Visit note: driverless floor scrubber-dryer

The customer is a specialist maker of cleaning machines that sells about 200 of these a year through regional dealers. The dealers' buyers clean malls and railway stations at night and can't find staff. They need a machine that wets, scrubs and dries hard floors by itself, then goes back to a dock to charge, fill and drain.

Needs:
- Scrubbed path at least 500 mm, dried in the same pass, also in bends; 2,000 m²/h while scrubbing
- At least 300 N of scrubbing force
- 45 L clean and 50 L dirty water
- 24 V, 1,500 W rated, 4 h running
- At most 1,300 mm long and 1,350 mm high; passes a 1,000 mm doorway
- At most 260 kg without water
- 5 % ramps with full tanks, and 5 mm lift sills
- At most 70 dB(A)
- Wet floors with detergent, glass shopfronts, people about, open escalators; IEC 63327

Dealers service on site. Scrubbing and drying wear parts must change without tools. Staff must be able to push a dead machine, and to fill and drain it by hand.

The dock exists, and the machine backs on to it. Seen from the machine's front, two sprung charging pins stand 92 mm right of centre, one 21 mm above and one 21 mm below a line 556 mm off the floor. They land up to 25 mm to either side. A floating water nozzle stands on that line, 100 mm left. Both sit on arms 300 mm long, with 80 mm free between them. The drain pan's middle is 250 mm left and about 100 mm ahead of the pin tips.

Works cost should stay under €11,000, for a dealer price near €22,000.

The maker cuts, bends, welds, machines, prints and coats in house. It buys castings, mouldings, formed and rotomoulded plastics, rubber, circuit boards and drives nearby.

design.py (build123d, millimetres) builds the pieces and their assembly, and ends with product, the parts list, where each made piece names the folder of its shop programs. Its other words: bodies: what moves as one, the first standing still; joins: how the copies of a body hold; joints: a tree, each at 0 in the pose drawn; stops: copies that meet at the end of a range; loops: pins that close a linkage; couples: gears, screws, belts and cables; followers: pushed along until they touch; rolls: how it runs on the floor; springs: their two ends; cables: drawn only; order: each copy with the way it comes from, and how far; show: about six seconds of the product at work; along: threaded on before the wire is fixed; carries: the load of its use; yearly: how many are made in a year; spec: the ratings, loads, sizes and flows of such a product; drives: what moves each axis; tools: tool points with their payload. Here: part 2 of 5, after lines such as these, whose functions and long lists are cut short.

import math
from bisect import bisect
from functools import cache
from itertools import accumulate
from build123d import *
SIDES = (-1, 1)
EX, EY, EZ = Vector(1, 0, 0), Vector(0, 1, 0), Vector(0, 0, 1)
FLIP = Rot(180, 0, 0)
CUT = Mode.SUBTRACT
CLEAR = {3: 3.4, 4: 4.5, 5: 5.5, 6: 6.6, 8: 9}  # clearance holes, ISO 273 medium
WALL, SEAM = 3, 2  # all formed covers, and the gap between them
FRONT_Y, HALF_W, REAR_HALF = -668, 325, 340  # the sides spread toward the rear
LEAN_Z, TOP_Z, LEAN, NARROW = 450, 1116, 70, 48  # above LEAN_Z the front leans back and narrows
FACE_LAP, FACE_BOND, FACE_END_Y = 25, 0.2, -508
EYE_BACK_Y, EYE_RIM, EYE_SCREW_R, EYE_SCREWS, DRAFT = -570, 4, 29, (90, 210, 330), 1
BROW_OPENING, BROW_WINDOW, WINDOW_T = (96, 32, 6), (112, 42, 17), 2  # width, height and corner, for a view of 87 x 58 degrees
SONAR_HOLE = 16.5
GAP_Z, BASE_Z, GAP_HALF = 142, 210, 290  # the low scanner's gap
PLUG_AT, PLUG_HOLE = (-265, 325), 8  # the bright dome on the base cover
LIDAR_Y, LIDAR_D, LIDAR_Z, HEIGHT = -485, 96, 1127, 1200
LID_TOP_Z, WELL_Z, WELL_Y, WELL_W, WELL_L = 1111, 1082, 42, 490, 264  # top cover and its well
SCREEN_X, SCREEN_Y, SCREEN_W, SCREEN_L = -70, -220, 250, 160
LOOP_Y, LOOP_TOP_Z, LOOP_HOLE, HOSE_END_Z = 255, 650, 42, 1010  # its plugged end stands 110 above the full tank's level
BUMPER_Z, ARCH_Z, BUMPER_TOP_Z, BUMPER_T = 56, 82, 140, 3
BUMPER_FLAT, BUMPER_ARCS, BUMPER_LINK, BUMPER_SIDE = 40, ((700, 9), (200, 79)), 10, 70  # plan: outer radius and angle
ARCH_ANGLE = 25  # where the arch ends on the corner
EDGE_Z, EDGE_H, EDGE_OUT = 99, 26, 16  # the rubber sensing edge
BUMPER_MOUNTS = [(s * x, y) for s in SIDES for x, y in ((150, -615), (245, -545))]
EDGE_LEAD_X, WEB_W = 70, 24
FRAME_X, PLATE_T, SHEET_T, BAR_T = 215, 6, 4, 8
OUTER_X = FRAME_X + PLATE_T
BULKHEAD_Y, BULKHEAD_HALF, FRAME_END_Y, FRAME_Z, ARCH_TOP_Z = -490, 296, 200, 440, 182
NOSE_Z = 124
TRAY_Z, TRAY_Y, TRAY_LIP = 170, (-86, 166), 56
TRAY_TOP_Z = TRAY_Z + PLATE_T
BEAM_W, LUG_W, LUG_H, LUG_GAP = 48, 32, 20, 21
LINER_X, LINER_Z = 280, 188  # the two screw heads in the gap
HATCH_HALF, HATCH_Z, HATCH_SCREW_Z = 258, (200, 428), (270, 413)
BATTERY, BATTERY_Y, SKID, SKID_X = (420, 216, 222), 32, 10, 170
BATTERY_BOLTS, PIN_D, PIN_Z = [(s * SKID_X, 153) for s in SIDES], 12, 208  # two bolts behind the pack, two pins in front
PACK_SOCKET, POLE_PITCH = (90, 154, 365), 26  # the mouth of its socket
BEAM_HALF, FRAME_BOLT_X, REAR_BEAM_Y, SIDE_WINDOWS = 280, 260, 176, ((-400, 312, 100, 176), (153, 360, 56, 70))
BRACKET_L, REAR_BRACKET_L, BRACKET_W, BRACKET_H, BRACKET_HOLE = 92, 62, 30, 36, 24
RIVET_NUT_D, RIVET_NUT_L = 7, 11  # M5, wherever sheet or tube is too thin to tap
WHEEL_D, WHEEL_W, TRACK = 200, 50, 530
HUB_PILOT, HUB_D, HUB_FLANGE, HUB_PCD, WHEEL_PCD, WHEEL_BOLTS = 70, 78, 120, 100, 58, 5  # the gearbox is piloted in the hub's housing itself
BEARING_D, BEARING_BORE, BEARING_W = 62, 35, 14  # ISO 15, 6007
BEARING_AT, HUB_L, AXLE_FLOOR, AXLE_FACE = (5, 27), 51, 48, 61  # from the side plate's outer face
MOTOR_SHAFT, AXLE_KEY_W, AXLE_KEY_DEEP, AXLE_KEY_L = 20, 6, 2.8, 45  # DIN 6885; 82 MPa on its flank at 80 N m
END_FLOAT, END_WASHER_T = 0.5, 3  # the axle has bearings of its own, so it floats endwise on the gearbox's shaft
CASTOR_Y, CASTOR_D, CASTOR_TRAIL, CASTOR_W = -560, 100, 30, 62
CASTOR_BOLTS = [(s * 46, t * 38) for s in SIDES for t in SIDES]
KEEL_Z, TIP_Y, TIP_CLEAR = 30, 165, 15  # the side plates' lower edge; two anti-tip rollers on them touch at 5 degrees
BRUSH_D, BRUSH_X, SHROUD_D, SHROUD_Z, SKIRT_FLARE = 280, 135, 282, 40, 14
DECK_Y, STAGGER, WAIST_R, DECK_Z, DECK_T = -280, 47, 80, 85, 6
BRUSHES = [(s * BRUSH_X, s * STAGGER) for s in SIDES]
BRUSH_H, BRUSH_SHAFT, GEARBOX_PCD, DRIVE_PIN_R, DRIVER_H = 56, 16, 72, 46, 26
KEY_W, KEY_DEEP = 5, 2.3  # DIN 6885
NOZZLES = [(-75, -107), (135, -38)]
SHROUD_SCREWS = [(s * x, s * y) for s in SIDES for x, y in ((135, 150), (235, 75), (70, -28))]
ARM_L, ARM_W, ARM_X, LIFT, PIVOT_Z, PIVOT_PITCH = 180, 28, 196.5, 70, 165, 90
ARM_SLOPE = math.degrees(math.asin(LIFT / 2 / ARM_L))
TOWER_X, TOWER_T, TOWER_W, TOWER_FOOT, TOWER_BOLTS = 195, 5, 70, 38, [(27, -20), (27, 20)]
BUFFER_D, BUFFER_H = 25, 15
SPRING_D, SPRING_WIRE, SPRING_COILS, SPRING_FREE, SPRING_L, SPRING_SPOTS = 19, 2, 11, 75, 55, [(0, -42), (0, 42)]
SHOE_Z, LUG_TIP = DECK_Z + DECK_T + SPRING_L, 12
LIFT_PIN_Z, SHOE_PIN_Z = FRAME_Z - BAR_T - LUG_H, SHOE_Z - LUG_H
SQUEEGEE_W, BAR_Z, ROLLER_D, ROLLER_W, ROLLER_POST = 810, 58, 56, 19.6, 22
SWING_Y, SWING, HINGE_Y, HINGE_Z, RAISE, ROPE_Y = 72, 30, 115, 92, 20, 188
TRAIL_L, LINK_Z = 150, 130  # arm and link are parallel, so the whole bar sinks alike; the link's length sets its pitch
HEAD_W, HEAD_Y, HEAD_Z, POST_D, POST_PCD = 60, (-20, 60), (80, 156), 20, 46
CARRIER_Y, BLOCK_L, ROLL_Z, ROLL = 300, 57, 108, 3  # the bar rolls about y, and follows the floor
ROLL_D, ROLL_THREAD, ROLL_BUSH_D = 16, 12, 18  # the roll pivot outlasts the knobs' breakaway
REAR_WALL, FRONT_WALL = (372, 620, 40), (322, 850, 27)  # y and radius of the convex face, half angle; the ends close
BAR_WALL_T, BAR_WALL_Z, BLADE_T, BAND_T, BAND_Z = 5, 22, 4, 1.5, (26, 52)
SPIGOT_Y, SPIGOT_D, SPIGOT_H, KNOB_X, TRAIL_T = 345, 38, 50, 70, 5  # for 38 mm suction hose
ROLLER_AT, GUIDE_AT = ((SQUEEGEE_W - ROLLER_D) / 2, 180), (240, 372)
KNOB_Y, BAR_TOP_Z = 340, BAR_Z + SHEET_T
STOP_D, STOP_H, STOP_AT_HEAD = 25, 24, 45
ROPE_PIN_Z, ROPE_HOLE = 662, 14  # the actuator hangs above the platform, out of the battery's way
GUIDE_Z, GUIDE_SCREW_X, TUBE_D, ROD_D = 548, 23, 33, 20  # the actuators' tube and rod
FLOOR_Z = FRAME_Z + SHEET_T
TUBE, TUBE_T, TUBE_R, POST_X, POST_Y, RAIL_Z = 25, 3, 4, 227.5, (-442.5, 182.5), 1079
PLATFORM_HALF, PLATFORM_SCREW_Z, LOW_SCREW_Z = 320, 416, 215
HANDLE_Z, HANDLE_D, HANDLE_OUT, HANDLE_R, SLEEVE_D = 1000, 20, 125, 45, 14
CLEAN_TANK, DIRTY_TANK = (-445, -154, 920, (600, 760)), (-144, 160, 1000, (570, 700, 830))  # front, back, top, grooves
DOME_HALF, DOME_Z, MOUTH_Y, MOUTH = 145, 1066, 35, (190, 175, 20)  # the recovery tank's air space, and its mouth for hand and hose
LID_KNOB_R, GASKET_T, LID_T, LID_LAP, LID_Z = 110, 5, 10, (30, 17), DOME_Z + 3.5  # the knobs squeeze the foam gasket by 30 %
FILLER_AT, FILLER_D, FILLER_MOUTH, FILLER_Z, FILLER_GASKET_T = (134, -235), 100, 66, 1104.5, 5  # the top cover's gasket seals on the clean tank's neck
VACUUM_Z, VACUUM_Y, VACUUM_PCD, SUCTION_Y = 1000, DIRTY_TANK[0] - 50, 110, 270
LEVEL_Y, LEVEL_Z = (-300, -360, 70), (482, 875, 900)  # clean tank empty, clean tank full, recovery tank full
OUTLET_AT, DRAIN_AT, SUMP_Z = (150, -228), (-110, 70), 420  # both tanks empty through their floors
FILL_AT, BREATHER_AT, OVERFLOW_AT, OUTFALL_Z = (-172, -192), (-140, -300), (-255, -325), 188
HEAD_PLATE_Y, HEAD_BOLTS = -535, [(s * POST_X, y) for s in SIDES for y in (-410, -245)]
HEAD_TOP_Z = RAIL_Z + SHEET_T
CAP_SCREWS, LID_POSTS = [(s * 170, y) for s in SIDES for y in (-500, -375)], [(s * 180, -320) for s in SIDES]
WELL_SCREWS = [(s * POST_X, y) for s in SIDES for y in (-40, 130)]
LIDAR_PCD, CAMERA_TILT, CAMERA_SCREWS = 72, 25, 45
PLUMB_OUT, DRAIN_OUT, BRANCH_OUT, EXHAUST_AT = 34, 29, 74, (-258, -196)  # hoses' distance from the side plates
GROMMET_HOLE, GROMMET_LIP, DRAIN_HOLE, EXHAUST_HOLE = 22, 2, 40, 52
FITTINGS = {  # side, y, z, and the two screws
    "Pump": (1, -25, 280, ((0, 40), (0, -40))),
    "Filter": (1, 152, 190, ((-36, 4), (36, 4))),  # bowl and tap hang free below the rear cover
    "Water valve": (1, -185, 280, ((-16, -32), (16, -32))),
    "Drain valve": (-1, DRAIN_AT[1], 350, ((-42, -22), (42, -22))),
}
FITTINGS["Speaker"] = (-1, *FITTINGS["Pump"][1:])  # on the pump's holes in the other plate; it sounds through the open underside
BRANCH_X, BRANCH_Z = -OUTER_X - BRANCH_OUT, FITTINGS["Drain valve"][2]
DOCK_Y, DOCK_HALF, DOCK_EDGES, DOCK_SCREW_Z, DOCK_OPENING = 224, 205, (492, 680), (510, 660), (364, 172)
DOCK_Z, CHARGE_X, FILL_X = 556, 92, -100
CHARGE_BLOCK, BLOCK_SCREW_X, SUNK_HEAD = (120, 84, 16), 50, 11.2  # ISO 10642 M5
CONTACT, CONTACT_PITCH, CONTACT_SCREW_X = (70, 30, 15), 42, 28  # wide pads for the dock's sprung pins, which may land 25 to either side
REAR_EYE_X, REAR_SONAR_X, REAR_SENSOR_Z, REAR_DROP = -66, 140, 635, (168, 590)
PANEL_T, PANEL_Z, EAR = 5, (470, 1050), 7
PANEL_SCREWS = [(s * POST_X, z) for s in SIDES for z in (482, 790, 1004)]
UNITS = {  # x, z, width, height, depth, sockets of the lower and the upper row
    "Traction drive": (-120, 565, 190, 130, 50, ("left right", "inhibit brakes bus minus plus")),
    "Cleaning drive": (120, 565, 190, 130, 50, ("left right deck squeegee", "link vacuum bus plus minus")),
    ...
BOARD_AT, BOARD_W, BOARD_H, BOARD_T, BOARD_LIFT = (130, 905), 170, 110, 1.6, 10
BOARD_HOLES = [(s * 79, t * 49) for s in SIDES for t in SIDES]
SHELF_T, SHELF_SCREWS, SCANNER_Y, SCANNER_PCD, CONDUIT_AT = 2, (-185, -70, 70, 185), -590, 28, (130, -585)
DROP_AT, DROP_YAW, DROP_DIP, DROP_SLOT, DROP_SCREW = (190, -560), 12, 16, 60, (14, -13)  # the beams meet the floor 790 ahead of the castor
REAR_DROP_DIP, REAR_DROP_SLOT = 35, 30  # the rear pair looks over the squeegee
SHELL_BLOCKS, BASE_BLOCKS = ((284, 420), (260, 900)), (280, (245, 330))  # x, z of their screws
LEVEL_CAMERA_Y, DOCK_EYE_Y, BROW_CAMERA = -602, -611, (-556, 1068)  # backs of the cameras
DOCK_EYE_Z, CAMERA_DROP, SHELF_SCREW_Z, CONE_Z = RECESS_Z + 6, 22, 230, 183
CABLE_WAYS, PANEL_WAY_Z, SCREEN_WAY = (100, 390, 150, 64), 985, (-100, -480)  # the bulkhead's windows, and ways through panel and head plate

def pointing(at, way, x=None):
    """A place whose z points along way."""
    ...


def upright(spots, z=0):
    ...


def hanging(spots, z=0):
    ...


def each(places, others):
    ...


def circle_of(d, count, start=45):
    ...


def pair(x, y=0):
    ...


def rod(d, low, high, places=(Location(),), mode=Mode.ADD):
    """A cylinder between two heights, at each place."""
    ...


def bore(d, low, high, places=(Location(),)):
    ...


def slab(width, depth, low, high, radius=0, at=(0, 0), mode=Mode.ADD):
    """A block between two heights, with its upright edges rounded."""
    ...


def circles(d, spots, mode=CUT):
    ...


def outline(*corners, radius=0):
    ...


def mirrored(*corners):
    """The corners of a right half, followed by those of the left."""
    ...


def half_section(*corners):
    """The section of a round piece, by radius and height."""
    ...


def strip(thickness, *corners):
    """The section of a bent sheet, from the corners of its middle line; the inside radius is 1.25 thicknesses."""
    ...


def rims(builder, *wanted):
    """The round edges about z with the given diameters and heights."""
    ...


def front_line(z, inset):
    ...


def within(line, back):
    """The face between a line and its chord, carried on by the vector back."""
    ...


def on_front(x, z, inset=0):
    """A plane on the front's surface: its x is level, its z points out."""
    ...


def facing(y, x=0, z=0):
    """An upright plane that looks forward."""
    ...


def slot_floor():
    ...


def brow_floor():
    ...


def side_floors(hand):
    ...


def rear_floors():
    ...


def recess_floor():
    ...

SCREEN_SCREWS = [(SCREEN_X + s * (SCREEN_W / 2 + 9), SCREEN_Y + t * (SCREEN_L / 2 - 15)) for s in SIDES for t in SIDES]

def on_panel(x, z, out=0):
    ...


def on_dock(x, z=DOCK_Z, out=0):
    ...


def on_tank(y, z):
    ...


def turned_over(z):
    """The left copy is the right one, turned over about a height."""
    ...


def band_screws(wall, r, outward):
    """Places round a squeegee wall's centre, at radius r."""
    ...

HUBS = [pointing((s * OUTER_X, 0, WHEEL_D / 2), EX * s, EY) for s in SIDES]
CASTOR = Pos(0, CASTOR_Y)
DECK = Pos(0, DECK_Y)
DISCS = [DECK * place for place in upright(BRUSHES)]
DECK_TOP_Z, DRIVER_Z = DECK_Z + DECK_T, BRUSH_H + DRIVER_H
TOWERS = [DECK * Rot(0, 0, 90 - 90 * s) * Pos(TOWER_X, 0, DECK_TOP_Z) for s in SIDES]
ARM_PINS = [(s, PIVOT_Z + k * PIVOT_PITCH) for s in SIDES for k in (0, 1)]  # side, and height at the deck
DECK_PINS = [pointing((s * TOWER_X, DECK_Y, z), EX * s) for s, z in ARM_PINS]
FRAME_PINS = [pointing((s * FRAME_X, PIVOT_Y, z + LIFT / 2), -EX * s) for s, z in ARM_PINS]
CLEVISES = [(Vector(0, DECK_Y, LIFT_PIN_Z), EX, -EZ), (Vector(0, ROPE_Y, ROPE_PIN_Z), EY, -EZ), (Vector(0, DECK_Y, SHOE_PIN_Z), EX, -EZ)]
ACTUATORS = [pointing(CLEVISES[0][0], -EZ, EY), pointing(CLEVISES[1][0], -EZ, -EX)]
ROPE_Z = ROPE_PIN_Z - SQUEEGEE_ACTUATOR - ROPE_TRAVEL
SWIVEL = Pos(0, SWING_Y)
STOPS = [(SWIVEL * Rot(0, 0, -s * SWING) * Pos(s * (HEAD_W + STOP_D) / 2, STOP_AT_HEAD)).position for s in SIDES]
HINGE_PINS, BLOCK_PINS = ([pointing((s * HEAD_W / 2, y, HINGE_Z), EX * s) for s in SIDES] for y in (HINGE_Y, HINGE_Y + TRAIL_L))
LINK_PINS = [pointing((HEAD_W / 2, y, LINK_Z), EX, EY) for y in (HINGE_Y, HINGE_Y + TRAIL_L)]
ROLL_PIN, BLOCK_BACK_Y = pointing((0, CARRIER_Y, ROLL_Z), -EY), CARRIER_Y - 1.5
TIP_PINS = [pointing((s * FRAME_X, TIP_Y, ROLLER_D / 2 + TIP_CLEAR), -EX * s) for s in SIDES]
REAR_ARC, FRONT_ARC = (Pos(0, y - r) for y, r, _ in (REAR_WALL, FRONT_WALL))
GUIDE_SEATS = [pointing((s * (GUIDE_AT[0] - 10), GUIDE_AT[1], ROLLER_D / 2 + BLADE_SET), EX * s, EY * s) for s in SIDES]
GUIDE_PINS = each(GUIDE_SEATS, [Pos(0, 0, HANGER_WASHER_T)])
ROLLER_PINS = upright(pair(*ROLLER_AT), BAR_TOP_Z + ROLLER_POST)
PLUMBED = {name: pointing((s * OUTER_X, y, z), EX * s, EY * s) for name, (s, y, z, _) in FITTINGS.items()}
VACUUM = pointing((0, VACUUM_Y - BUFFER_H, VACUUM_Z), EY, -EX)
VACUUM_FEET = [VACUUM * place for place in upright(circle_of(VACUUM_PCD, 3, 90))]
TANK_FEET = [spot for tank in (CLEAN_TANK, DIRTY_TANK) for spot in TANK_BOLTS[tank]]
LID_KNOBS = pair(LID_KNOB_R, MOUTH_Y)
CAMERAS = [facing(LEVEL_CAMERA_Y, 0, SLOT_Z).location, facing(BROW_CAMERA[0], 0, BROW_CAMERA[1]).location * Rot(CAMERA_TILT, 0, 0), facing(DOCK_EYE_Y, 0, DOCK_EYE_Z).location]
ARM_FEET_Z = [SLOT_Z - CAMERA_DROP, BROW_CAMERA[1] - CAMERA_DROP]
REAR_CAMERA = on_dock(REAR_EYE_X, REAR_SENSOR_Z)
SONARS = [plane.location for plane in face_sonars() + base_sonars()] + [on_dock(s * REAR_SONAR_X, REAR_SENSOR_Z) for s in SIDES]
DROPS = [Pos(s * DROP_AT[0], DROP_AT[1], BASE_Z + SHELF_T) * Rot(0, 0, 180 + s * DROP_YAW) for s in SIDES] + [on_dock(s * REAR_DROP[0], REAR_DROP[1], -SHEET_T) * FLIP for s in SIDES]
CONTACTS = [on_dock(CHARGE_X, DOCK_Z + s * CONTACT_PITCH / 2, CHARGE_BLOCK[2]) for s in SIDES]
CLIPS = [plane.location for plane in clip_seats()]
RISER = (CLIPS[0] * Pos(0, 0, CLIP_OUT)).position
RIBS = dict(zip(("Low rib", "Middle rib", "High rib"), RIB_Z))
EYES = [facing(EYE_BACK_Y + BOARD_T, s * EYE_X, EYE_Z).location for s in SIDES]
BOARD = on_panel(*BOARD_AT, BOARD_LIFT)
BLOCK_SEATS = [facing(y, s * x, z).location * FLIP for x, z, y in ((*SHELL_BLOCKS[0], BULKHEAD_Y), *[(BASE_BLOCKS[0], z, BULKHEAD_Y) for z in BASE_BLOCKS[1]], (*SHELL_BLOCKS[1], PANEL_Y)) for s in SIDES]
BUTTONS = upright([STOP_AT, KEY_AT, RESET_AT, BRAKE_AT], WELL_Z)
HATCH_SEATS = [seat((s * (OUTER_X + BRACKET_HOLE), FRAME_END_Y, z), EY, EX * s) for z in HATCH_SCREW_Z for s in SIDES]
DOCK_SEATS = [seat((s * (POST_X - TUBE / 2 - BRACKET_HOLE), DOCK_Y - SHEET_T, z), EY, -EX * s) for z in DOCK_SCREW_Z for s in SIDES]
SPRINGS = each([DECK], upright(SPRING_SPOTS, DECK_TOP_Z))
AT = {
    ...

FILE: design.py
    "Battery": [Pos(0, BATTERY_Y, TRAY_TOP_Z)],
    "Battery bolt": upright(BATTERY_BOLTS, TRAY_TOP_Z + SKID),
    "Battery plug": [pointing(PACK_SOCKET, EX, EY)],
    "Plate grommet": [pointing((OUTER_X, OUTLET_AT[1], SUMP_Z), EX)],
    **{name: [place] for name, place in PLUMBED.items()},
    "Fitting screw": [PLUMBED[name] * place for name, fitting in FITTINGS.items() for place in upright(fitting[3], 4)],
    "Drain clamp": [pointing((BRANCH_X, DRAIN_AT[1] + 32, BRANCH_Z), EY, -EX)],
    "Drain plug": [Pos(RISER.X, RISER.Y, HOSE_END_Z)],
    "Hose clip": CLIPS,
    "Clip screw": each(CLIPS, [Pos(0, 0, 3.5)]),
    "Clip nut": each(CLIPS, [Pos(0, 0, -WALL - 0.1) * FLIP]),
    # dock plate
    "Dock screw": each(DOCK_SEATS, [Pos(0, 0, SHEET_T)]),
    "Charging block": [on_dock(CHARGE_X)],
    "Charging block screw": [on_dock(CHARGE_X + s * BLOCK_SCREW_X, out=CHARGE_BLOCK[2]) for s in SIDES],
    "Charging contact": CONTACTS,
    "Pad screw": each(CONTACTS, hanging(pair(CONTACT_SCREW_X), -CHARGE_BLOCK[2])),
    **{name: each(CONTACTS, [Pos(0, 0, -depth) * FLIP]) for name, depth in (("Contact lug", 0), ("Contact washer", 2), ("Contact screw", 3.6))},
    "Fill coupling": [on_dock(FILL_X)],
    "Fill elbow": [on_dock(FILL_X, out=-SHEET_T)],
    "Rear camera screw": each([REAR_CAMERA], hanging(pair(CAMERA_SCREWS / 2), -SHEET_T)),
    # bumper and low sensors
    "Bumper buffer": hanging(BUMPER_MOUNTS, NOSE_Z),
    "Bumper screw": hanging(BUMPER_MOUNTS, NOSE_Z - BUFFER_H - BUMPER_T),
    "Drop sensor": DROPS[:2],
    "Rear drop sensor": DROPS[2:],
    "Drop sensor screw": each(DROPS, upright(pair(*DROP_SCREW), 3)),
    "Conduit": upright([CONDUIT_AT], NOSE_Z + BAR_T),
    "Shelf screw": [facing(BULKHEAD_Y - SHELF_T, x, SHELF_SCREW_Z).location for x in SHELF_SCREWS],
    "Cable bush": [Pos(0, SCANNER_Y, BASE_Z + 2 * SHELF_T)],
    "Edge trim": [facing(BULKHEAD_Y, x, z).location for x, z in pair(*CABLE_WAYS[:2])],
    "Scanner cone": [Pos(0, SCANNER_Y, CONE_Z)],
    "Scanner": [Pos(0, SCANNER_Y, CONE_Z)],
    "Scanner screw": upright(pair(SCANNER_PCD / 2, SCANNER_Y), BASE_Z + 2 * SHELF_T),
    "Dock camera": [CAMERAS[2], REAR_CAMERA],
    # running gear
    **dict.fromkeys(["Castor plate", "Castor fork"], [CASTOR]),
    "Castor wheels": [CASTOR * pointing((0, CASTOR_TRAIL, CASTOR_D / 2), EX)],
    "Castor bolt": each([CASTOR], hanging(CASTOR_BOLTS, NOSE_Z - 5)),
    **dict.fromkeys(["Traction motor", "Traction shaft", "Hub housing", "Axle", "Wheel", "Tyre"], HUBS),
    **dict.fromkeys(["Bearing outer ring", "Bearing inner ring"], each(HUBS, [Pos(0, 0, s) for s in BEARING_AT])),
    **dict.fromkeys(["Outer spacer", "Inner spacer"], each(HUBS, [Pos(0, 0, BEARING_AT[0] + BEARING_W)])),
    "Hub circlip": each(HUBS, [Pos(0, 0, BEARING_AT[1] + BEARING_W + 0.05)]),
    "Axle circlip": each(HUBS, [Pos(0, 0, BEARING_AT[0] - 1.55)]),
    "Hub seal": each(HUBS, [Pos(0, 0, HUB_L) * FLIP]),
    "Axle washer": each(HUBS, [Pos(0, 0, AXLE_FLOOR + END_FLOAT)]),
    "Axle screw": each(HUBS, [Pos(0, 0, AXLE_FLOOR + END_FLOAT + END_WASHER_T)]),
    "Hub bolt": each(HUBS, upright(circle_of(HUB_PCD, 4), 10)),
    "Wheel bolt": each(HUBS, upright(circle_of(WHEEL_PCD, WHEEL_BOLTS), AXLE_FACE + 8)),
    # deck
    **dict.fromkeys(["Deck plate", "Shroud", "Skirt", "Shoe"], [DECK]),
    "Shroud screw": each([DECK], hanging(SHROUD_SCREWS, DECK_Z - WALL)),
    "Tower": TOWERS,
    "Tower bolt": each(TOWERS, upright(TOWER_BOLTS, TOWER_T)),
    "Brush motor": [disc * Pos(0, 0, DECK_TOP_Z) * Rot(0, 0, 90 + 90 * s) for s, disc in zip(SIDES, DISCS)],
    "Brush motor screw": each(DISCS, hanging(circle_of(GEARBOX_PCD, 4), DECK_Z)),
    "Brush shaft": each(DISCS, [Pos(0, 0, DECK_TOP_Z)]),
    **dict.fromkeys(["Brush driver", "Brush magnet"], each(DISCS, [Pos(0, 0, BRUSH_H)])),
    "Drive pin": each(DISCS, hanging(circle_of(2 * DRIVE_PIN_R, 3, 60), BRUSH_H)),
    "Driver washer": each(DISCS, [Pos(0, 0, BRUSH_H + 5) * FLIP]),
    "Driver screw": each(DISCS, [Pos(0, 0, BRUSH_H + 3) * FLIP]),
    **dict.fromkeys(["Brush back", "Bristles"], DISCS),
    "Nozzle": each([DECK], upright(NOZZLES, DECK_TOP_Z)),
    **dict.fromkeys(["Deck spring", "Spring guide"], SPRINGS),
    "Lift arm": [Pos(s * (ARM_X + BAR_T / 2), DECK_Y, z) * Rot(ARM_SLOPE, 0, 0) for s, z in ARM_PINS],
    "Pivot bush": [pin * Pos(0, 0, 1.5) * FLIP for pin in DECK_PINS + HINGE_PINS] + each(SPRINGS, [Pos(0, 0, SPRING_L + SHEET_T)])
    + [pin * Pos(0, 0, 1.5) * FLIP for pin in BLOCK_PINS],
    "Spacer bush": [pin * Pos(0, 0, FRAME_X - ARM_X - BAR_T) * FLIP for pin in FRAME_PINS],
    "Short pivot": DECK_PINS + HINGE_PINS + BLOCK_PINS + LINK_PINS,
    "Long pivot": FRAME_PINS + GUIDE_PINS + ROLLER_PINS + TIP_PINS,
    "Pivot nut": [pin * Pos(0, 0, -t) * FLIP for pins, t in ((DECK_PINS, TOWER_T), (FRAME_PINS, PLATE_T), (GUIDE_SEATS, SHEET_T), (SPRINGS, DECK_T), (TIP_PINS, PLATE_T)) for pin in pins],
    "Deck actuator": ACTUATORS[:1],
    "Deck actuator rod": [ACTUATORS[0] * Pos(0, 0, LIFT_PIN_Z - SHOE_PIN_Z)],
    "Clevis pin": [pointing(pin - axis * 15, axis) for pin, axis, _ in CLEVISES],
    "Clevis nut": [pointing(pin - axis * 15, -axis) for pin, axis, _ in CLEVISES],
    # squeegee
    "Squeegee actuator": ACTUATORS[1:],
    "Squeegee actuator rod": [ACTUATORS[1] * Pos(0, 0, ROPE_PIN_Z - ROPE_Z)],
    "Lift beam": [Pos(0, ROPE_Y, ROPE_PIN_Z + LUG_H)],
    "Rope bush": [Pos(0, ROPE_Y, FLOOR_Z)],
    "Actuator guide": [Pos(0, ROPE_Y, GUIDE_Z)],
    "Guide screw": [on_dock(s * GUIDE_SCREW_X, GUIDE_Z) for s in SIDES],
    **dict.fromkeys(["Swing post", "Swing head"], [SWIVEL]),
    "Post screw": each([SWIVEL], upright(circle_of(POST_PCD, 4), TRAY_TOP_Z)),
    "Swing bush": [SWIVEL * Pos(0, 0, HEAD_Z[0]) * FLIP, SWIVEL * Pos(0, 0, HEAD_Z[1])],
    "Post washer": [SWIVEL * Pos(0, 0, HEAD_Z[0] - 1.7) * FLIP],
    "Post end screw": [SWIVEL * Pos(0, 0, HEAD_Z[0] - 3.7) * FLIP],
    "Swing stop": hanging([(p.X, p.Y) for p in STOPS], TRAY_Z),
    "Pitch link": [LINK_PINS[0] * Pos(0, 0, 5)],
    "Roll pivot": [ROLL_PIN],
    "Roll bush": [ROLL_PIN * Pos(0, 0, 1.5) * FLIP, ROLL_PIN * Pos(0, 0, 1.5 + BLOCK_L)],
    "Roll nut": [ROLL_PIN * Pos(0, 0, -TRAIL_T) * FLIP],
    "Roll stop": [pointing((0, BLOCK_BACK_Y, LINK_Z), EY)],
    "Eye bolt": [Pos(0, ROPE_Y, BAR_TOP_Z + TRAIL_T)],
    "Eye nut": hanging([(0, ROPE_Y)], BAR_TOP_Z),
    "Weld nut": hanging(pair(KNOB_X, KNOB_Y), BAR_Z),
    "Squeegee knob": upright(pair(KNOB_X, KNOB_Y), BAR_TOP_Z + TRAIL_T),
    **dict.fromkeys(["Rear wall", "Rear blade", "Rear band"], [REAR_ARC]),
    **dict.fromkeys(["Front wall", "Front blade", "Front band"], [FRONT_ARC]),
    "Band screw": each([REAR_ARC], band_screws(REAR_WALL, REAR_WALL[1] + BLADE_T + BAND_T, 1)) + each([FRONT_ARC], band_screws(FRONT_WALL, FRONT_WALL[1] - BAR_WALL_T - BLADE_T - BAND_T, -1)),
    "Spigot": [Pos(0, SPIGOT_Y, BAR_TOP_Z)],
    "Wheel hanger": each(GUIDE_SEATS, [Pos(0, 0, -SHEET_T)]),
    "Hanger washer": GUIDE_SEATS,
    "Roller post": upright(pair(*ROLLER_AT), BAR_TOP_Z),
    "Roller": each(GUIDE_PINS + ROLLER_PINS + TIP_PINS, [Pos(0, 0, (20 - ROLLER_W) / 2)]),
    # upper frame and tanks
    "Frame bolt": upright(pair(FRAME_BOLT_X, DECK_Y) + pair(FRAME_BOLT_X, REAR_BEAM_Y), FLOOR_Z),
    "Front post": upright(pair(POST_X, POST_Y[0]), FLOOR_Z),
    "Rear post": upright(pair(POST_X, POST_Y[1]), FLOOR_Z),
    "Rail": upright(pair(POST_X), RAIL_Z - TUBE / 2),
    "Cross rail": [Pos(0, POST_Y[1], RAIL_Z - TUBE / 2)],
    **{name + part: turned_over(z + SHEET_T / 2) for name, z in RIBS.items() for part in ("", " trim")},
    "Handle": [Pos(0, POST_Y[1] + TUBE / 2, HANDLE_Z)],
    **dict.fromkeys(["Handle bolt", "Handle sleeve"], [facing(POST_Y[1] - TUBE / 2, s * POST_X, HANDLE_Z).location for s in SIDES]),
    "Tank insert": hanging(TANK_FEET, FLOOR_Z) + upright(LID_KNOBS, DOME_Z),
    "Tank bolt": hanging(TANK_FEET, FRAME_Z),
    "Outlet elbow": [pointing((*OUTLET_AT, FLOOR_Z), -EZ, -EY)],
    "Tank barb": upright([FILL_AT, BREATHER_AT], CLEAN_TANK[2]),
    "Filler gasket": upright([FILLER_AT], LID_TOP_Z - WALL - FILLER_GASKET_T),
    "Filler cap": upright([FILLER_AT], LID_TOP_Z),
    "Drain elbow": [pointing((*DRAIN_AT, FLOOR_Z), -EZ, EY)],
    "Level seal": [on_tank(y, z) for y, z in zip(LEVEL_Y, LEVEL_Z)],
    "Level switch": [on_tank(y, z) * Pos(0, 0, GROMMET_LIP) for y, z in zip(LEVEL_Y, LEVEL_Z)],
    "Hose grommet": upright([OVERFLOW_AT], FLOOR_Z),
    "Exhaust grommet": upright([EXHAUST_AT], FLOOR_Z),
    **dict.fromkeys(["Vacuum spigot", "Float shut-off"], [facing(DIRTY_TANK[0], 0, VACUUM_Z).location]),
    **dict.fromkeys(["Suction elbow", "Debris basket"], [pointing((0, DIRTY_TANK[1], VACUUM_Z), EY, -EX)]),
    "Lid gasket": [Pos(0, MOUTH_Y, DOME_Z)],
    "Tank lid": [Pos(0, MOUTH_Y, LID_Z)],
    "Lid knob": upright(LID_KNOBS, LID_Z + LID_T),
    "Head bolt": upright(HEAD_BOLTS, HEAD_TOP_Z),
    "Vacuum motor": [VACUUM],
    "Vacuum buffer": VACUUM_FEET,
    "Vacuum screw": each(VACUUM_FEET, [Pos(0, 0, BUFFER_H + SHEET_T)]),
    "Vacuum sleeve": [VACUUM * Pos(0, 0, BUFFER_H + SHEET_T + 2)],
    "Lidar mount": [Pos(0, LIDAR_Y, HEAD_TOP_Z)],
    **dict.fromkeys(["Lidar base", "Lidar window"], [Pos(0, LIDAR_Y, LIDAR_Z)]),
    "Lidar screw": each([Pos(0, LIDAR_Y)], hanging(circle_of(LIDAR_PCD, 4), RAIL_Z)),
    "Cap standoff": upright(CAP_SCREWS, HEAD_TOP_Z),
    "Cover standoff": upright(LID_POSTS, HEAD_TOP_Z),
    # electronics
    "Panel screw": [on_panel(x, z) for x, z in PANEL_SCREWS],
    **{name: [on_panel(x, z)] for name, (x, z, *_) in UNITS.items()},
    "Unit screw": [on_panel(x, z + s * (height / 2 + EAR), 3) for x, z, _, height, *_ in UNITS.values() for s in SIDES],
    "Controller board": [BOARD],
    "Board standoff": each([BOARD], upright(BOARD_HOLES, -BOARD_LIFT)),
    "Board screw": each([BOARD], upright(BOARD_HOLES, BOARD_T)),
    "Camera arm screw": [on_panel(s * 18, z - 18, SHELF_T) for z in ARM_FEET_Z for s in SIDES],
    "Depth camera": CAMERAS[:2],
    "Camera screw": each(CAMERAS, hanging(pair(CAMERA_SCREWS / 2), -SHELF_T)),
    # covers
    "Slot window": [slot_floor().offset(-WALL - FACE_BOND - WINDOW_T).location],
    "Brow window": [brow_floor().location],
    "Recess window": [recess_floor().location],
    "Dome plug": [on_front(*PLUG_AT).location],
    "Eye board": EYES,
    "Eye screw": each(EYES, hanging(circle_of(2 * EYE_SCREW_R, len(EYE_SCREWS), EYE_SCREWS[0]))),
    "Sonar": SONARS,
    "Sonar ring": each(SONARS, upright(pair(12.5), 2)),
    "Sonar nut": each(SONARS[:4], [Pos(0, 0, -WALL - 0.42) * FLIP]) + each(SONARS[4:], [Pos(0, 0, -SHEET_T) * FLIP]),
    "Waist block": turned_over(SHELL_BLOCKS[0][1]),
    "Base block": [Pos(0, 0, z - BASE_BLOCKS[1][0]) * place for z in BASE_BLOCKS[1] for place in turned_over(BASE_BLOCKS[1][0])],
    "Block insert": BLOCK_SEATS,
    "Block screw": each(BLOCK_SEATS[:6], [Pos(0, 0, PLATE_T)]),
    "Cheek screw": each(BLOCK_SEATS[6:], [Pos(0, 0, PANEL_T)]),
    "Side screw": [floor.location for s in SIDES for floor in side_floors(s)],
    "Rear screw": [floor.location for floor in rear_floors()],
    "Cap screw": upright(CAP_SCREWS, TOP_Z),
    "Top screw": upright(LID_POSTS, LID_TOP_Z) + upright(WELL_SCREWS, WELL_Z),
    "Screen": [Pos(SCREEN_X, SCREEN_Y, LID_TOP_Z)],
    "Screen screw": upright(SCREEN_SCREWS, LID_TOP_Z),
    **{name: [place] for name, place in zip(("Stop button", "Key switch", "Reset button", "Brake button"), BUTTONS)},
    "Button nut": each(BUTTONS, [Pos(0, 0, -WALL) * FLIP]),
}
RIVETED = {  # the copy that holds rivet nuts, and their places
    **{f"{name}-{k + 1}": [at] for name in ("Long bracket", "Short bracket") for k, at in enumerate(AT[name])},
    **{f"Front post-{k + 1}": [on_panel(s * POST_X, z, -PANEL_T) for _, z in PANEL_SCREWS[:3]] for k, s in enumerate(SIDES)},
    **{f"Rail-{k + 1}": upright([(s * POST_X, y) for _, y in HEAD_BOLTS[:2] + WELL_SCREWS[:2]], RAIL_Z) for k, s in enumerate(SIDES)},
    "Platform-1": [at * Pos(0, 0, -WALL) for at in AT["Side screw"] if abs(at.position.Z - PLATFORM_SCREW_Z) < 1],
    "Head plate-1": AT["Cap standoff"] + AT["Cover standoff"],
    "Dock plate-1": [on_dock(CHARGE_X + s * BLOCK_SCREW_X) for s in SIDES],
}
AT["Rivet nut"] = [at for places in RIVETED.values() for at in places]


# ---- Base frame: laser-cut steel, MIG welded, powder coated
def make_side_plate():
    front = BULKHEAD_Y + PLATE_T
    with BuildPart() as plate:
        with BuildSketch(Plane.YZ) as flat:
            add(outline((front, ARCH_TOP_Z), (-118, ARCH_TOP_Z), (-58, KEEL_Z), (TIP_Y + 17, KEEL_Z), (FRAME_END_Y, TRAY_Z - 4), (FRAME_END_Y, FRAME_Z), (front, FRAME_Z)))
            fillet([v for v in flat.vertices() if front + 1 < v.X < FRAME_END_Y - 1], 16)
            with Locations((DECK_Y, FRAME_Z), (REAR_BEAM_Y, FRAME_Z)):
                Rectangle(BEAM_W + 0.4, 2 * BAR_T, mode=CUT)
            for y, z, width, height in SIDE_WINDOWS:
                with Locations((y, z)):
                    RectangleRounded(width, height, 12, mode=CUT)
            SlotCenterPoint((DRAIN_AT[1], FRAME_Z), (DRAIN_AT[1], SUMP_Z), DRAIN_HOLE, mode=CUT)
            circles(GROMMET_HOLE, [(OUTLET_AT[1], SUMP_Z)])
            with Locations((0, WHEEL_D / 2)):
                Circle(HUB_D / 2 + 0.2, mode=CUT)
                circles(CLEAR[8], circle_of(HUB_PCD, 4))
            circles(8.2, [(pin.position.Y, pin.position.Z) for pin in (*FRAME_PINS[:2], TIP_PINS[0])])
            circles(5, [(at.position.Y, at.position.Z) for at in AT["Fitting screw"]])
        extrude(amount=PLATE_T)
    return plate.part


def make_bulkhead():
    low = NOSE_Z + BAR_T
    with BuildPart() as plate:
        with BuildSketch(facing(BULKHEAD_Y + PLATE_T)):
            with Locations((0, (low + FRAME_Z) / 2)):
                RectangleRounded(2 * BULKHEAD_HALF, FRAME_Z - low, 4)
            with Locations(*pair(*CABLE_WAYS[:2])):
                RectangleRounded(*CABLE_WAYS[2:], 14, mode=CUT)
            circles(6, pair(LINER_X, LINER_Z))
            circles(5, [(x, SHELF_SCREW_Z) for x in SHELF_SCREWS])
            circles(CLEAR[5], [(at.position.X, at.position.Z) for at in AT["Block screw"]])
        extrude(amount=PLATE_T)
    return plate.part


def make_nose_plate():
    with BuildPart() as plate:
        with BuildSketch(Plane.XY.offset(NOSE_Z)):
            add(outline(*mirrored((275, BULKHEAD_Y + PLATE_T + 6), (275, -545), (200, -625), (120, -640)), radius=8))
            circles(8, [(x, CASTOR_Y + y) for x, y in CASTOR_BOLTS])
            circles(6, BUMPER_MOUNTS)
            circles(12.2, [CONDUIT_AT])
        extrude(amount=BAR_T)
    return plate.part


def make_tray():
    """The battery slides in from behind, until its pins stand in the lip."""
    front, floor = TRAY_Y[0] + PLATE_T / 2, TRAY_Z + PLATE_T / 2
    with BuildPart() as tray:
        extrude(Plane.YZ * strip(PLATE_T, (front, TRAY_Z + TRAY_LIP), (front, floor), (TRAY_Y[1], floor)), amount=FRAME_X, both=True)
        bore(6, TRAY_Z, TRAY_TOP_Z, upright(BATTERY_BOLTS))
        bore(PIN_D + 0.6, -PLATE_T, 0, [facing(TRAY_Y[0], s * SKID_X, PIN_Z).location for s in SIDES])
        bore(CLEAR[6], -PLATE_T, 0, AT["Post screw"])
        bore(STOP_D + 0.2, -PLATE_T, 0, AT["Swing stop"])
        bore(POST_D + 0.2, TRAY_Z, TRAY_TOP_Z, [SWIVEL])
        bore(14, TRAY_Z, TRAY_TOP_Z, upright(pair(110, 100)))  # drains
    return tray.part


def make_cross_beam():
    with BuildPart() as beam:
        with BuildSketch():
            RectangleRounded(2 * BEAM_HALF, BEAM_W, 5)
            circles(8, pair(FRAME_BOLT_X))
        extrude(amount=BAR_T)
    return beam.part


def make_rear_beam():
    with BuildPart() as beam:
        add(make_cross_beam())
        slab(ROPE_HOLE + 6, BEAM_W, 0, BAR_T, 8, (0, ROPE_Y - REAR_BEAM_Y + BEAM_W / 2 - 10), CUT)  # the rope's way
    return beam.part


def make_lug():
    with BuildPart() as lug:
        with BuildSketch() as flat:
            add(outline(*mirrored((LUG_W / 2, 0), (LUG_TIP, LUG_H + LUG_TIP))))
            fillet(flat.vertices().group_by(Axis.Y)[-1], 11)
            circles(8.2, [(0, LUG_H)])
        extrude(amount=SHEET_T)
    return lug.part


def make_battery_hatch():
    with BuildPart() as hatch:
        with BuildSketch(facing(FRAME_END_Y + WALL)):
            with Locations((0, sum(HATCH_Z) / 2)):
                RectangleRounded(2 * HATCH_HALF, HATCH_Z[1] - HATCH_Z[0], 8)
            circles(CLEAR[6], [(at.position.X, at.position.Z) for at in HATCH_SEATS])
        extrude(amount=WALL)
    return hatch.part


def drop_holes(places, slot, thickness):
    """A drop sensor looks through the sheet that it stands on."""
    with BuildSketch(*map(Plane, places), mode=Mode.PRIVATE) as holes:
        with Locations((0, 4 + slot / 2)):
            SlotOverall(slot, 14, rotation=90)
        circles(3, pair(*DROP_SCREW), Mode.ADD)
    extrude(holes.sketch, amount=-thickness, mode=CUT)


def make_dock_plate():
    with BuildPart() as plate:
        with BuildSketch(facing(DOCK_Y)):
            with Locations((0, sum(DOCK_EDGES) / 2)):
                RectangleRounded(2 * DOCK_HALF, DOCK_EDGES[1] - DOCK_EDGES[0], 8)
            with Locations((CHARGE_X, DOCK_Z)):
                RectangleRounded(CONTACT[0] + 10, CONTACT_PITCH + CONTACT[1], 6, mode=CUT)
                circles(RIVET_NUT_D, pair(BLOCK_SCREW_X))
            with Locations((REAR_EYE_X, REAR_SENSOR_Z)):
                Circle(6.1, mode=CUT)
                circles(CLEAR[3], pair(CAMERA_SCREWS / 2))
            circles(SONAR_HOLE, [(FILL_X, DOCK_Z), *pair(REAR_SONAR_X, REAR_SENSOR_Z)])
            circles(CLEAR[4], pair(GUIDE_SCREW_X, GUIDE_Z))
            circles(CLEAR[6], [(at.position.X, at.position.Z) for at in DOCK_SEATS])
        extrude(amount=SHEET_T)
        drop_holes(DROPS[2:], REAR_DROP_SLOT, SHEET_T)
    return plate.part


def bracket(length):
    """The origin is the middle of the rivet nut's hole, in the face on which a cover lies."""
    heel = WALL / 2 - BRACKET_HOLE
    with BuildPart() as angle:
        extrude(Plane.YZ * strip(WALL, (BRACKET_H - BRACKET_HOLE, -WALL / 2), (heel, -WALL / 2), (heel, -length)), amount=BRACKET_W / 2, both=True)
        fillet(angle.edges().filter_by(Axis.Z).group_by(Axis.Y)[-1], 5)
        bore(RIVET_NUT_D, -WALL, 0)
    return angle.part


def make_long_bracket():
    return bracket(BRACKET_L)


def make_short_bracket():
    return bracket(REAR_BRACKET_L)


def make_gap_liner():
    with BuildPart() as liner:
        with BuildSketch(facing(BULKHEAD_Y)):
            with Locations((0, (GAP_Z + BASE_Z) / 2 - 2)):
                RectangleRounded(2 * BULKHEAD_HALF - 8, BASE_Z - GAP_Z, 4)
            circles(CLEAR[6], pair(LINER_X, LINER_Z))
        extrude(amount=1.5)
    return liner.part


LUG_POCKET, LUG_POCKETS = 26, [(5, s * CONTACT_PITCH / 2) for s in SIDES]
PAD_HOLES = [(s * CONTACT_SCREW_X, t * CONTACT_PITCH / 2) for s in SIDES for t in SIDES]


def make_charging_block():
    width, height, deep = CHARGE_BLOCK
    with BuildPart() as block:
        slab(width, height, 0, deep)
        bore(LUG_POCKET, 0, deep, upright(LUG_POCKETS))
        bore(CLEAR[4], 0, deep, upright(PAD_HOLES))
        with Locations(*upright(pair(BLOCK_SCREW_X), deep)):
            CounterSinkHole(CLEAR[5] / 2, SUNK_HEAD / 2, counter_sink_angle=90)
    return block.part


def make_charging_contact():
    """Two screws hold it on the block; the middle one clamps the lead's lug on the copper, with no plastic between."""
    with BuildPart() as contact:
        slab(*CONTACT[:2], 0, CONTACT[2])
        bore(6, 0, 10)
        bore(4, 0, 10.5, upright(pair(CONTACT_SCREW_X)))
    return contact.part


# ---- Bumper
def bumper_line(out=0, z=0):
    """The right half of the bumper's plan, a distance out from the band's face."""
    with BuildLine(mode=Mode.PRIVATE) as line:
        edge = Line((0, FRONT_Y - out), (BUMPER_FLAT, FRONT_Y - out))
        for (radius, angle), straight in zip(BUMPER_ARCS, (BUMPER_LINK, BUMPER_SIDE)):
            edge = JernArc(edge @ 1, edge % 1, radius + out, angle)
            edge = Line(edge @ 1, edge @ 1 + (edge % 1) * straight)
    return Pos(0, 0, z) * Wire(line.edges())


def across(a, b):
    return Face(Wire([*a.edges(), Edge.make_line(a @ 1, b @ 1), *b.edges(), Edge.make_line(b @ 0, a @ 0)]))


def make_bumper_band():
    bend = max(bumper_line().edges(), key=lambda edge: edge.length)
    part = (ARCH_ANGLE - BUMPER_ARCS[0][1]) / BUMPER_ARCS[1][1]
    arch_end = Plane(bend @ part, x_dir=bend % part, z_dir=(bend % part).cross(EZ))
    with BuildPart() as band:
        extrude(across(bumper_line(0, BUMPER_Z), bumper_line(-BUMPER_T, BUMPER_Z)), amount=BUMPER_TOP_Z - BUMPER_Z, dir=EZ)
        extrude(arch_end * outline((13, BUMPER_Z), (-13, ARCH_Z), (-300, ARCH_Z), (-300, 0), (13, 0)), amount=150, both=True, mode=CUT)
        mirror(about=Plane.YZ)
        bore(9, -20, 20, [facing(FRONT_Y, EDGE_LEAD_X, EDGE_Z).location])
    return band.part


def make_bumper_web():
    """It stiffens the band from end to end, and carries it on the buffers."""
    inside = bumper_line(-BUMPER_T - 0.1)
    with BuildPart() as web:
        with BuildSketch(Plane.XY.offset(NOSE_Z - BUFFER_H - BUMPER_T)):
            add(outline((125, -700), (125, -600), (232, -525), (340, -525), (340, -700)))
            add(across(inside, Wire([Edge.make_line((0, -300), (340, -300))])), mode=Mode.INTERSECT)
            add(across(inside, bumper_line(-BUMPER_T - WEB_W)))
            circles(CLEAR[6], BUMPER_MOUNTS[2:])
        extrude(amount=BUMPER_T, dir=EZ)
        mirror(about=Plane.YZ)
    return web.part


def make_sensing_edge():
    with BuildPart() as edge:
        with BuildSketch(Plane((0, FRONT_Y - 0.1, EDGE_Z), x_dir=-EY, z_dir=EX)) as section:
            add(outline((0, -EDGE_H / 2), (EDGE_OUT, 3 - EDGE_H / 2), (EDGE_OUT, EDGE_H / 2 - 3), (0, EDGE_H / 2)))
            fillet(section.vertices().group_by(Axis.X)[-1], 6)
        sweep(path=bumper_line(0.1, EDGE_Z))
        mirror(about=Plane.YZ)
    return edge.part

# ---- Low sensors
def make_sensor_shelf():
    floor, back = BASE_Z + SHELF_T / 2, BULKHEAD_Y - SHELF_T / 2
    with BuildPart() as shelf:
        extrude(within(front_line(BASE_Z, WALL + 1.5), (0, 20)), amount=SHELF_T, dir=EZ)
        split(bisect_by=facing(BULKHEAD_Y - 10))
        extrude(Plane.YZ * strip(SHELF_T, (back - 20, floor), (back, floor), (back, SHELF_SCREW_Z + 12)), amount=200, both=True)
        bore(CLEAR[5], -4, 1, AT["Shelf screw"])
        bore(CLEAR[4], -6, 1, AT["Scanner screw"])
        bore(12.2, BASE_Z, BASE_Z + SHELF_T, upright([CONDUIT_AT, (0, SCANNER_Y)]))
        drop_holes(DROPS[:2], DROP_SLOT, SHELF_T)
    return shelf.part


def make_conduit():
    height = BASE_Z - NOSE_Z - BAR_T
    with BuildPart() as post:
        rod(14, 0, height)
        rod(12, -5, height + 5)
        bore(9.5, -5, height + 5)
        chamfer(rims(post, (12, -5), (12, height + 5)), 0.3)
    return post.part


def make_scanner_cone():
    height = BASE_Z - CONE_Z
    with BuildPart() as cone:
        revolve(half_section((6, 0), (25, 0), (56, height - 10), (56, height), (6, height)), Axis.Z)
        bore(CLEAR[4], 0, height, upright(pair(SCANNER_PCD / 2)))
    return cone.part


def camera_holes(place):
    bore(CLEAR[3], -3, 1, each([place], upright(pair(CAMERA_SCREWS / 2))))
    bore(12.2, -3, 1, [place])


def make_camera_stand():
    y, floor = DOCK_EYE_Y + SHELF_T / 2, BASE_Z + 1.5 * SHELF_T
    with BuildPart() as stand:
        extrude(Plane.YZ * strip(SHELF_T, (SCANNER_Y + 20, floor), (y, floor), (y, DOCK_EYE_Z + 14)), amount=30, both=True)
        camera_holes(CAMERAS[2])
        bore(CLEAR[4], -3, 1, AT["Scanner screw"])
        bore(12.2, BASE_Z, BASE_Z + 6, upright([(0, SCANNER_Y)]))
    return stand.part


# ---- Wheel hubs; z runs outward from the side plate's face
SEAL_SEAT, GROOVE_D, SHOULDER_D = 40, (33, 65), 55  # DIN 3760 40 x 62 x 7, DIN 471 35 x 1.5 and DIN 472 62 x 2


def make_hub_housing():
    clip, back = BEARING_AT[1] + BEARING_W, 0.5 - PLATE_T
    with BuildPart() as housing:
        rod(HUB_D, back, HUB_L)
        rod(HUB_FLANGE, 0, 10)
        bore(HUB_PILOT, back, -0.5)
        bore(SHOULDER_D, back, BEARING_AT[0])
        bore(BEARING_D, BEARING_AT[0], HUB_L)
        bore(GROOVE_D[1], clip, clip + 2.15)
        chamfer(rims(housing, (HUB_D, back), (HUB_PILOT, back), (HUB_FLANGE, 10), (HUB_D, HUB_L), (BEARING_D, HUB_L)), 0.8)
        bore(CLEAR[8], 0, 10, upright(circle_of(HUB_PCD, 4)))
    return housing.part


def make_axle():
    shoulder, flange, keyway = BEARING_AT[1] + BEARING_W, WHEEL_PCD + 16, MOTOR_SHAFT / 2 + AXLE_KEY_DEEP
    with BuildPart() as axle:
        rod(BEARING_BORE, 0, shoulder)
        rod(SEAL_SEAT, shoulder, AXLE_FACE + 4)
        rod(flange, HUB_L + 1, AXLE_FACE)
        add(Pos(0, 0, BEARING_AT[0] - 1.6) * ring(SEAL_SEAT, GROOVE_D[0], 1.6), mode=CUT)
        bore(MOTOR_SHAFT, 0, AXLE_FACE)
        bore(27, AXLE_FLOOR, AXLE_FACE + 4)
        chamfer(rims(axle, (BEARING_BORE, 0), (MOTOR_SHAFT, 0), (SEAL_SEAT, shoulder), (SEAL_SEAT, AXLE_FACE + 4), (flange, AXLE_FACE)), 0.6)
        slab(keyway, AXLE_KEY_W, 0, AXLE_FLOOR, at=(keyway / 2, 0), mode=CUT)
        bore(8, HUB_L + 1, AXLE_FACE, upright(circle_of(WHEEL_PCD, WHEEL_BOLTS)))
    return axle.part


def ring(outer, inner, height, edge=0):
    with BuildPart() as piece:
        rod(outer, 0, height)
        bore(inner, 0, height)
        if edge:
            chamfer(rims(piece, (outer, 0), (outer, height)), edge)
    return piece.part


def make_outer_spacer():
    return ring(BEARING_D - 0.1, SHOULDER_D, BEARING_AT[1] - BEARING_AT[0] - BEARING_W, 0.3)


def make_inner_spacer():
    return ring(BEARING_BORE + 7, BEARING_BORE + 0.1, BEARING_AT[1] - BEARING_AT[0] - BEARING_W, 0.3)


# ---- Deck; its origin lies on the floor, midway between the brushes
def peanut(radius, z=0):
    """Two circles round the brushes, joined by hollow arcs; all such outlines are parallel."""
    centre, reach = Vector(BRUSHES[1]), SHROUD_D / 2 + WAIST_R
    waist = Vector(-centre.Y, centre.X).normalized() * math.sqrt(reach**2 - centre.length**2)
    touch = lambda c, w: c + (w - c) * (radius / reach)
    with BuildSketch(Plane.XY.offset(z), mode=Mode.PRIVATE) as plan:
        with BuildLine():
            for s in SIDES:
                c, w = centre * s, waist * s
                ThreePointArc(touch(c, -w), c + c.normalized() * radius, touch(c, w))
                ThreePointArc(touch(c, w), w - w.normalized() * (reach - radius), touch(-c, w))
        make_face()
    return plan.sketch


def flat_spots(name, place=DECK):
    """Where the copies of a piece stand, in the plan of another."""
    return [(p.X, p.Y) for at in AT[name] for p in [(place.inverse() * at).position]]


def make_deck_plate():
    with BuildPart() as plate:
        with BuildSketch(Plane.XY.offset(DECK_Z)):
            add(peanut(SHROUD_D / 2 - 9))
            circles(40.3, BRUSHES)
            circles(CLEAR[6], flat_spots("Brush motor screw"))
            circles(6, flat_spots("Tower bolt"))
            circles(8.2, SPRING_SPOTS)
            circles(5, SHROUD_SCREWS)
            circles(10, NOZZLES)
        extrude(amount=DECK_T, dir=EZ)
    return plate.part


def shroud_body(inset, past=0):
    slope = 4 / (DECK_Z - SHROUD_Z)
    with BuildPart() as body:
        loft([peanut(SHROUD_D / 2 - inset - slope * (z - SHROUD_Z), z) for z in (SHROUD_Z - past, DECK_Z - inset)])
        fillet(body.faces().sort_by(Axis.Z)[-1].edges(), 6 - inset)
    return body.part


def shroud_holes():
    return [(96, BRUSHES), (14, NOZZLES), (24, SPRING_SPOTS), (8, flat_spots("Tower bolt")), (CLEAR[5], SHROUD_SCREWS)]


def make_shroud():
    with BuildPart() as shroud:
        add(shroud_body(0))
        add(shroud_body(WALL, 2), mode=CUT)
        for d, spots in shroud_holes():
            bore(d, DECK_Z - WALL - 1, DECK_Z, upright(spots))
    return shroud.part


def make_skirt():
    r, top = SHROUD_D / 2, SHROUD_Z + 9
    with BuildPart() as skirt:
        loft([peanut(r + 3, top), peanut(r + 4, SHROUD_Z - 6), peanut(r + SKIRT_FLARE, 3)], ruled=True)
        loft([peanut(r - 6.5, top), peanut(r - 5, SHROUD_Z - 6), peanut(r + SKIRT_FLARE - 6, 3)], ruled=True, mode=CUT)
        add(shroud_body(0.6) - shroud_body(WALL - 0.6, 2), mode=CUT)  # the carrier's lips grip the shroud
    return skirt.part


def make_tower():
    """The origin lies on the deck plate, under the face that carries the arms."""
    top = PIVOT_Z + PIVOT_PITCH + ARM_W / 2 + 4 - DECK_TOP_Z
    with BuildPart() as tower:
        extrude(Plane.XZ * strip(TOWER_T, (TOWER_FOOT, TOWER_T / 2), (-TOWER_T / 2, TOWER_T / 2), (-TOWER_T / 2, top)), amount=TOWER_W / 2, both=True)
        fillet(tower.edges().filter_by(Axis.X).group_by(Axis.Z)[-1], 25)
        bore(CLEAR[6], 0, TOWER_T, upright(TOWER_BOLTS))
        bore(8.2, -TOWER_T, 0, [pointing((0, 0, z - DECK_TOP_Z), EX) for _, z in ARM_PINS[:2]])
    return tower.part


def make_lift_arm():
    with BuildPart() as arm:
        with BuildSketch(Plane.YZ):
            SlotCenterPoint((ARM_L / 2, 0), (0, 0), ARM_W)
            circles(12, [(0, 0), (ARM_L, 0)])
        extrude(amount=BAR_T / 2, both=True)
    return arm.part


def make_spacer_bush():
    collar = FRAME_X - ARM_X - BAR_T - 0.4
    with BuildPart() as bush:
        rod(20, 0, collar)
        rod(12.04, -BAR_T - 1, 0)
        bore(10.1, -BAR_T - 1, collar)
        chamfer(rims(bush, (12.04, -BAR_T - 1), (20, collar)), 0.4)
    return bush.part


def make_shoe():
    """The actuator's rod reaches through it to the lugs beneath. It presses on the springs, and lifts by the guides' heads."""
    with BuildPart() as shoe:
        with BuildSketch(Plane.XY.offset(SHOE_Z)):
            RectangleRounded(44, 2 * SPRING_SPOTS[1][1] + 30, 10)
            RectangleRounded(LUG_GAP, ROD_D + 6, 3, mode=CUT)
            circles(12, SPRING_SPOTS)
        extrude(amount=SHEET_T)
    return shoe.part


def make_deck_spring():
    return ring(SPRING_D, SPRING_D - 2 * SPRING_WIRE, SPRING_L)


def make_brush_driver():
    with BuildPart() as driver:
        rod(116, 0, 14)
        rod(40, 14, DRIVER_H)
        bore(60.2, 0, 5)
        bore(BRUSH_SHAFT, 5, DRIVER_H)
        chamfer(rims(driver, (116, 0), (116, 14), (40, DRIVER_H), (BRUSH_SHAFT, DRIVER_H)), 0.8)
        slab(BRUSH_SHAFT / 2 + KEY_DEEP, KEY_W, 5, DRIVER_H, at=((BRUSH_SHAFT / 2 + KEY_DEEP) / 2, 0), mode=CUT)
        bore(6, 0, 14, upright(circle_of(2 * DRIVE_PIN_R, 3, 60)))
    return driver.part


def make_swing_post():
    end = HEAD_Z[0] - 1.7
    with BuildPart() as post:
        rod(POST_D, TRAY_Z, TRAY_Z + 3)
        rod(60, TRAY_Z - 8, TRAY_Z)
        rod(30, HEAD_Z[1] + 1.7, TRAY_Z - 8)
        rod(POST_D - 0.06, end, HEAD_Z[1] + 1.7)
        chamfer(rims(post, (POST_D, TRAY_Z + 3), (60, TRAY_Z - 8), (POST_D - 0.06, end)), 0.8)
        bore(8, end, end + 20)
        bore(6, TRAY_Z - 8, TRAY_Z, upright(circle_of(POST_PCD, 4)))
    return post.part


def make_swing_stop():
    with BuildPart() as stop:
        rod(STOP_D, 2 - PLATE_T, STOP_H)
    return stop.part


def make_swing_head():
    with BuildPart() as head:
        slab(HEAD_W, HEAD_Y[1] - HEAD_Y[0], *HEAD_Z, at=(0, sum(HEAD_Y) / 2))
        bore(POST_D + 3, *HEAD_Z)
        bore(8, -20, 0, [SWIVEL.inverse() * pin for pin in (*HINGE_PINS, LINK_PINS[0])])
    return head.part


def make_trailing_arm():
    side, floor, end = HEAD_W / 2 + 1.5 + TRAIL_T / 2, BAR_TOP_Z + TRAIL_T / 2, 15
    with BuildPart() as arm:
        extrude(facing(HINGE_Y - end) * strip(TRAIL_T, *mirrored((side, HINGE_Z + end), (side, floor))), amount=TRAIL_L + 2 * end, dir=EY)
        fillet(arm.edges().filter_by(Axis.X).group_by(Axis.Z)[-1], 14)
        bore(12, 0, 10, HINGE_PINS + BLOCK_PINS)
        bore(CLEAR[6], -TRAIL_T, 0, AT["Eye bolt"])
    return arm.part


def make_pitch_block():
    with BuildPart() as block:
        slab(HEAD_W, BLOCK_L, HEAD_Z[0], HEAD_Z[0] + HEAD_W, at=(0, BLOCK_BACK_Y - BLOCK_L / 2))
        bore(ROLL_BUSH_D, 0, BLOCK_L + 2, [ROLL_PIN])
        bore(8, -16, 0, [*BLOCK_PINS, LINK_PINS[1]])
        bore(5, -12, 0, AT["Roll stop"])
    return block.part


def make_bar_carrier():
    """With it and half the arm, the bar weighs 75 N, which presses the blades down."""
    half, floor, wall, top = KNOB_X + 22, BAR_TOP_Z + TRAIL_T / 2, CARRIER_Y + TRAIL_T / 2, LINK_Z + 14
    play = 2 * (LINK_Z - ROLL_Z) * math.sin(math.radians(ROLL / 2))
    with BuildPart() as carrier:
        extrude(Plane.YZ * strip(TRAIL_T, (KNOB_Y + 22, floor), (wall, floor), (wall, top)), amount=half, both=True)
        for s in SIDES:
            extrude(facing(CARRIER_Y) * outline((s * half, floor + 26), (s * half, top), (s * 18, top)), amount=TRAIL_T, dir=EY, mode=CUT)
        with BuildSketch(Plane.XY.offset(BAR_TOP_Z)):
            for x, y, width in ((0, SPIGOT_Y, SPIGOT_D + 10), *[(s * KNOB_X, KNOB_Y, CLEAR[8]) for s in SIDES]):  # open slots: the bar breaks away if it snags
                SlotCenterPoint((x, y + 30), (x, y), width)
        extrude(amount=TRAIL_T, mode=CUT)
        bore(ROLL_THREAD + 0.2, -TRAIL_T, 0, [ROLL_PIN])
        bore(HEADS["ISO4762"][5][0] + 2 * play, 0, 2 * TRAIL_T, AT["Roll stop"])  # the stop screw's head stands in it
    return carrier.part


def make_squeegee_plate():
    with BuildPart() as plate:
        with BuildSketch(Plane.XY.offset(BAR_Z)) as flat:
            with Locations(REAR_ARC):
                Circle(REAR_WALL[1] + 8)
            with Locations(FRONT_ARC):
                Circle(FRONT_WALL[1] - 12, mode=CUT)
            add(outline(*mirrored((SQUEEGEE_W / 2 - 3, ROLLER_AT[1] + 25), (SQUEEGEE_W / 2 - 3, 400))), mode=Mode.INTERSECT)
            for s in SIDES:
                add(outline(*[(s * (ROLLER_AT[0] + x), ROLLER_AT[1] + y) for x, y in ((-18, -18), (18, -18), (18, 58), (-18, 74))], radius=14))
                add(outline(*[(s * (GUIDE_AT[0] + x), GUIDE_AT[1] + y) for x, y in ((-56, -55), (-10, -55), (-10, 20), (-56, 20))], radius=4))
            circles(SPIGOT_D - 4, [(0, SPIGOT_Y)])
            circles(CLEAR[8], pair(KNOB_X, KNOB_Y))
        extrude(amount=SHEET_T, dir=EZ)
    return plate.part
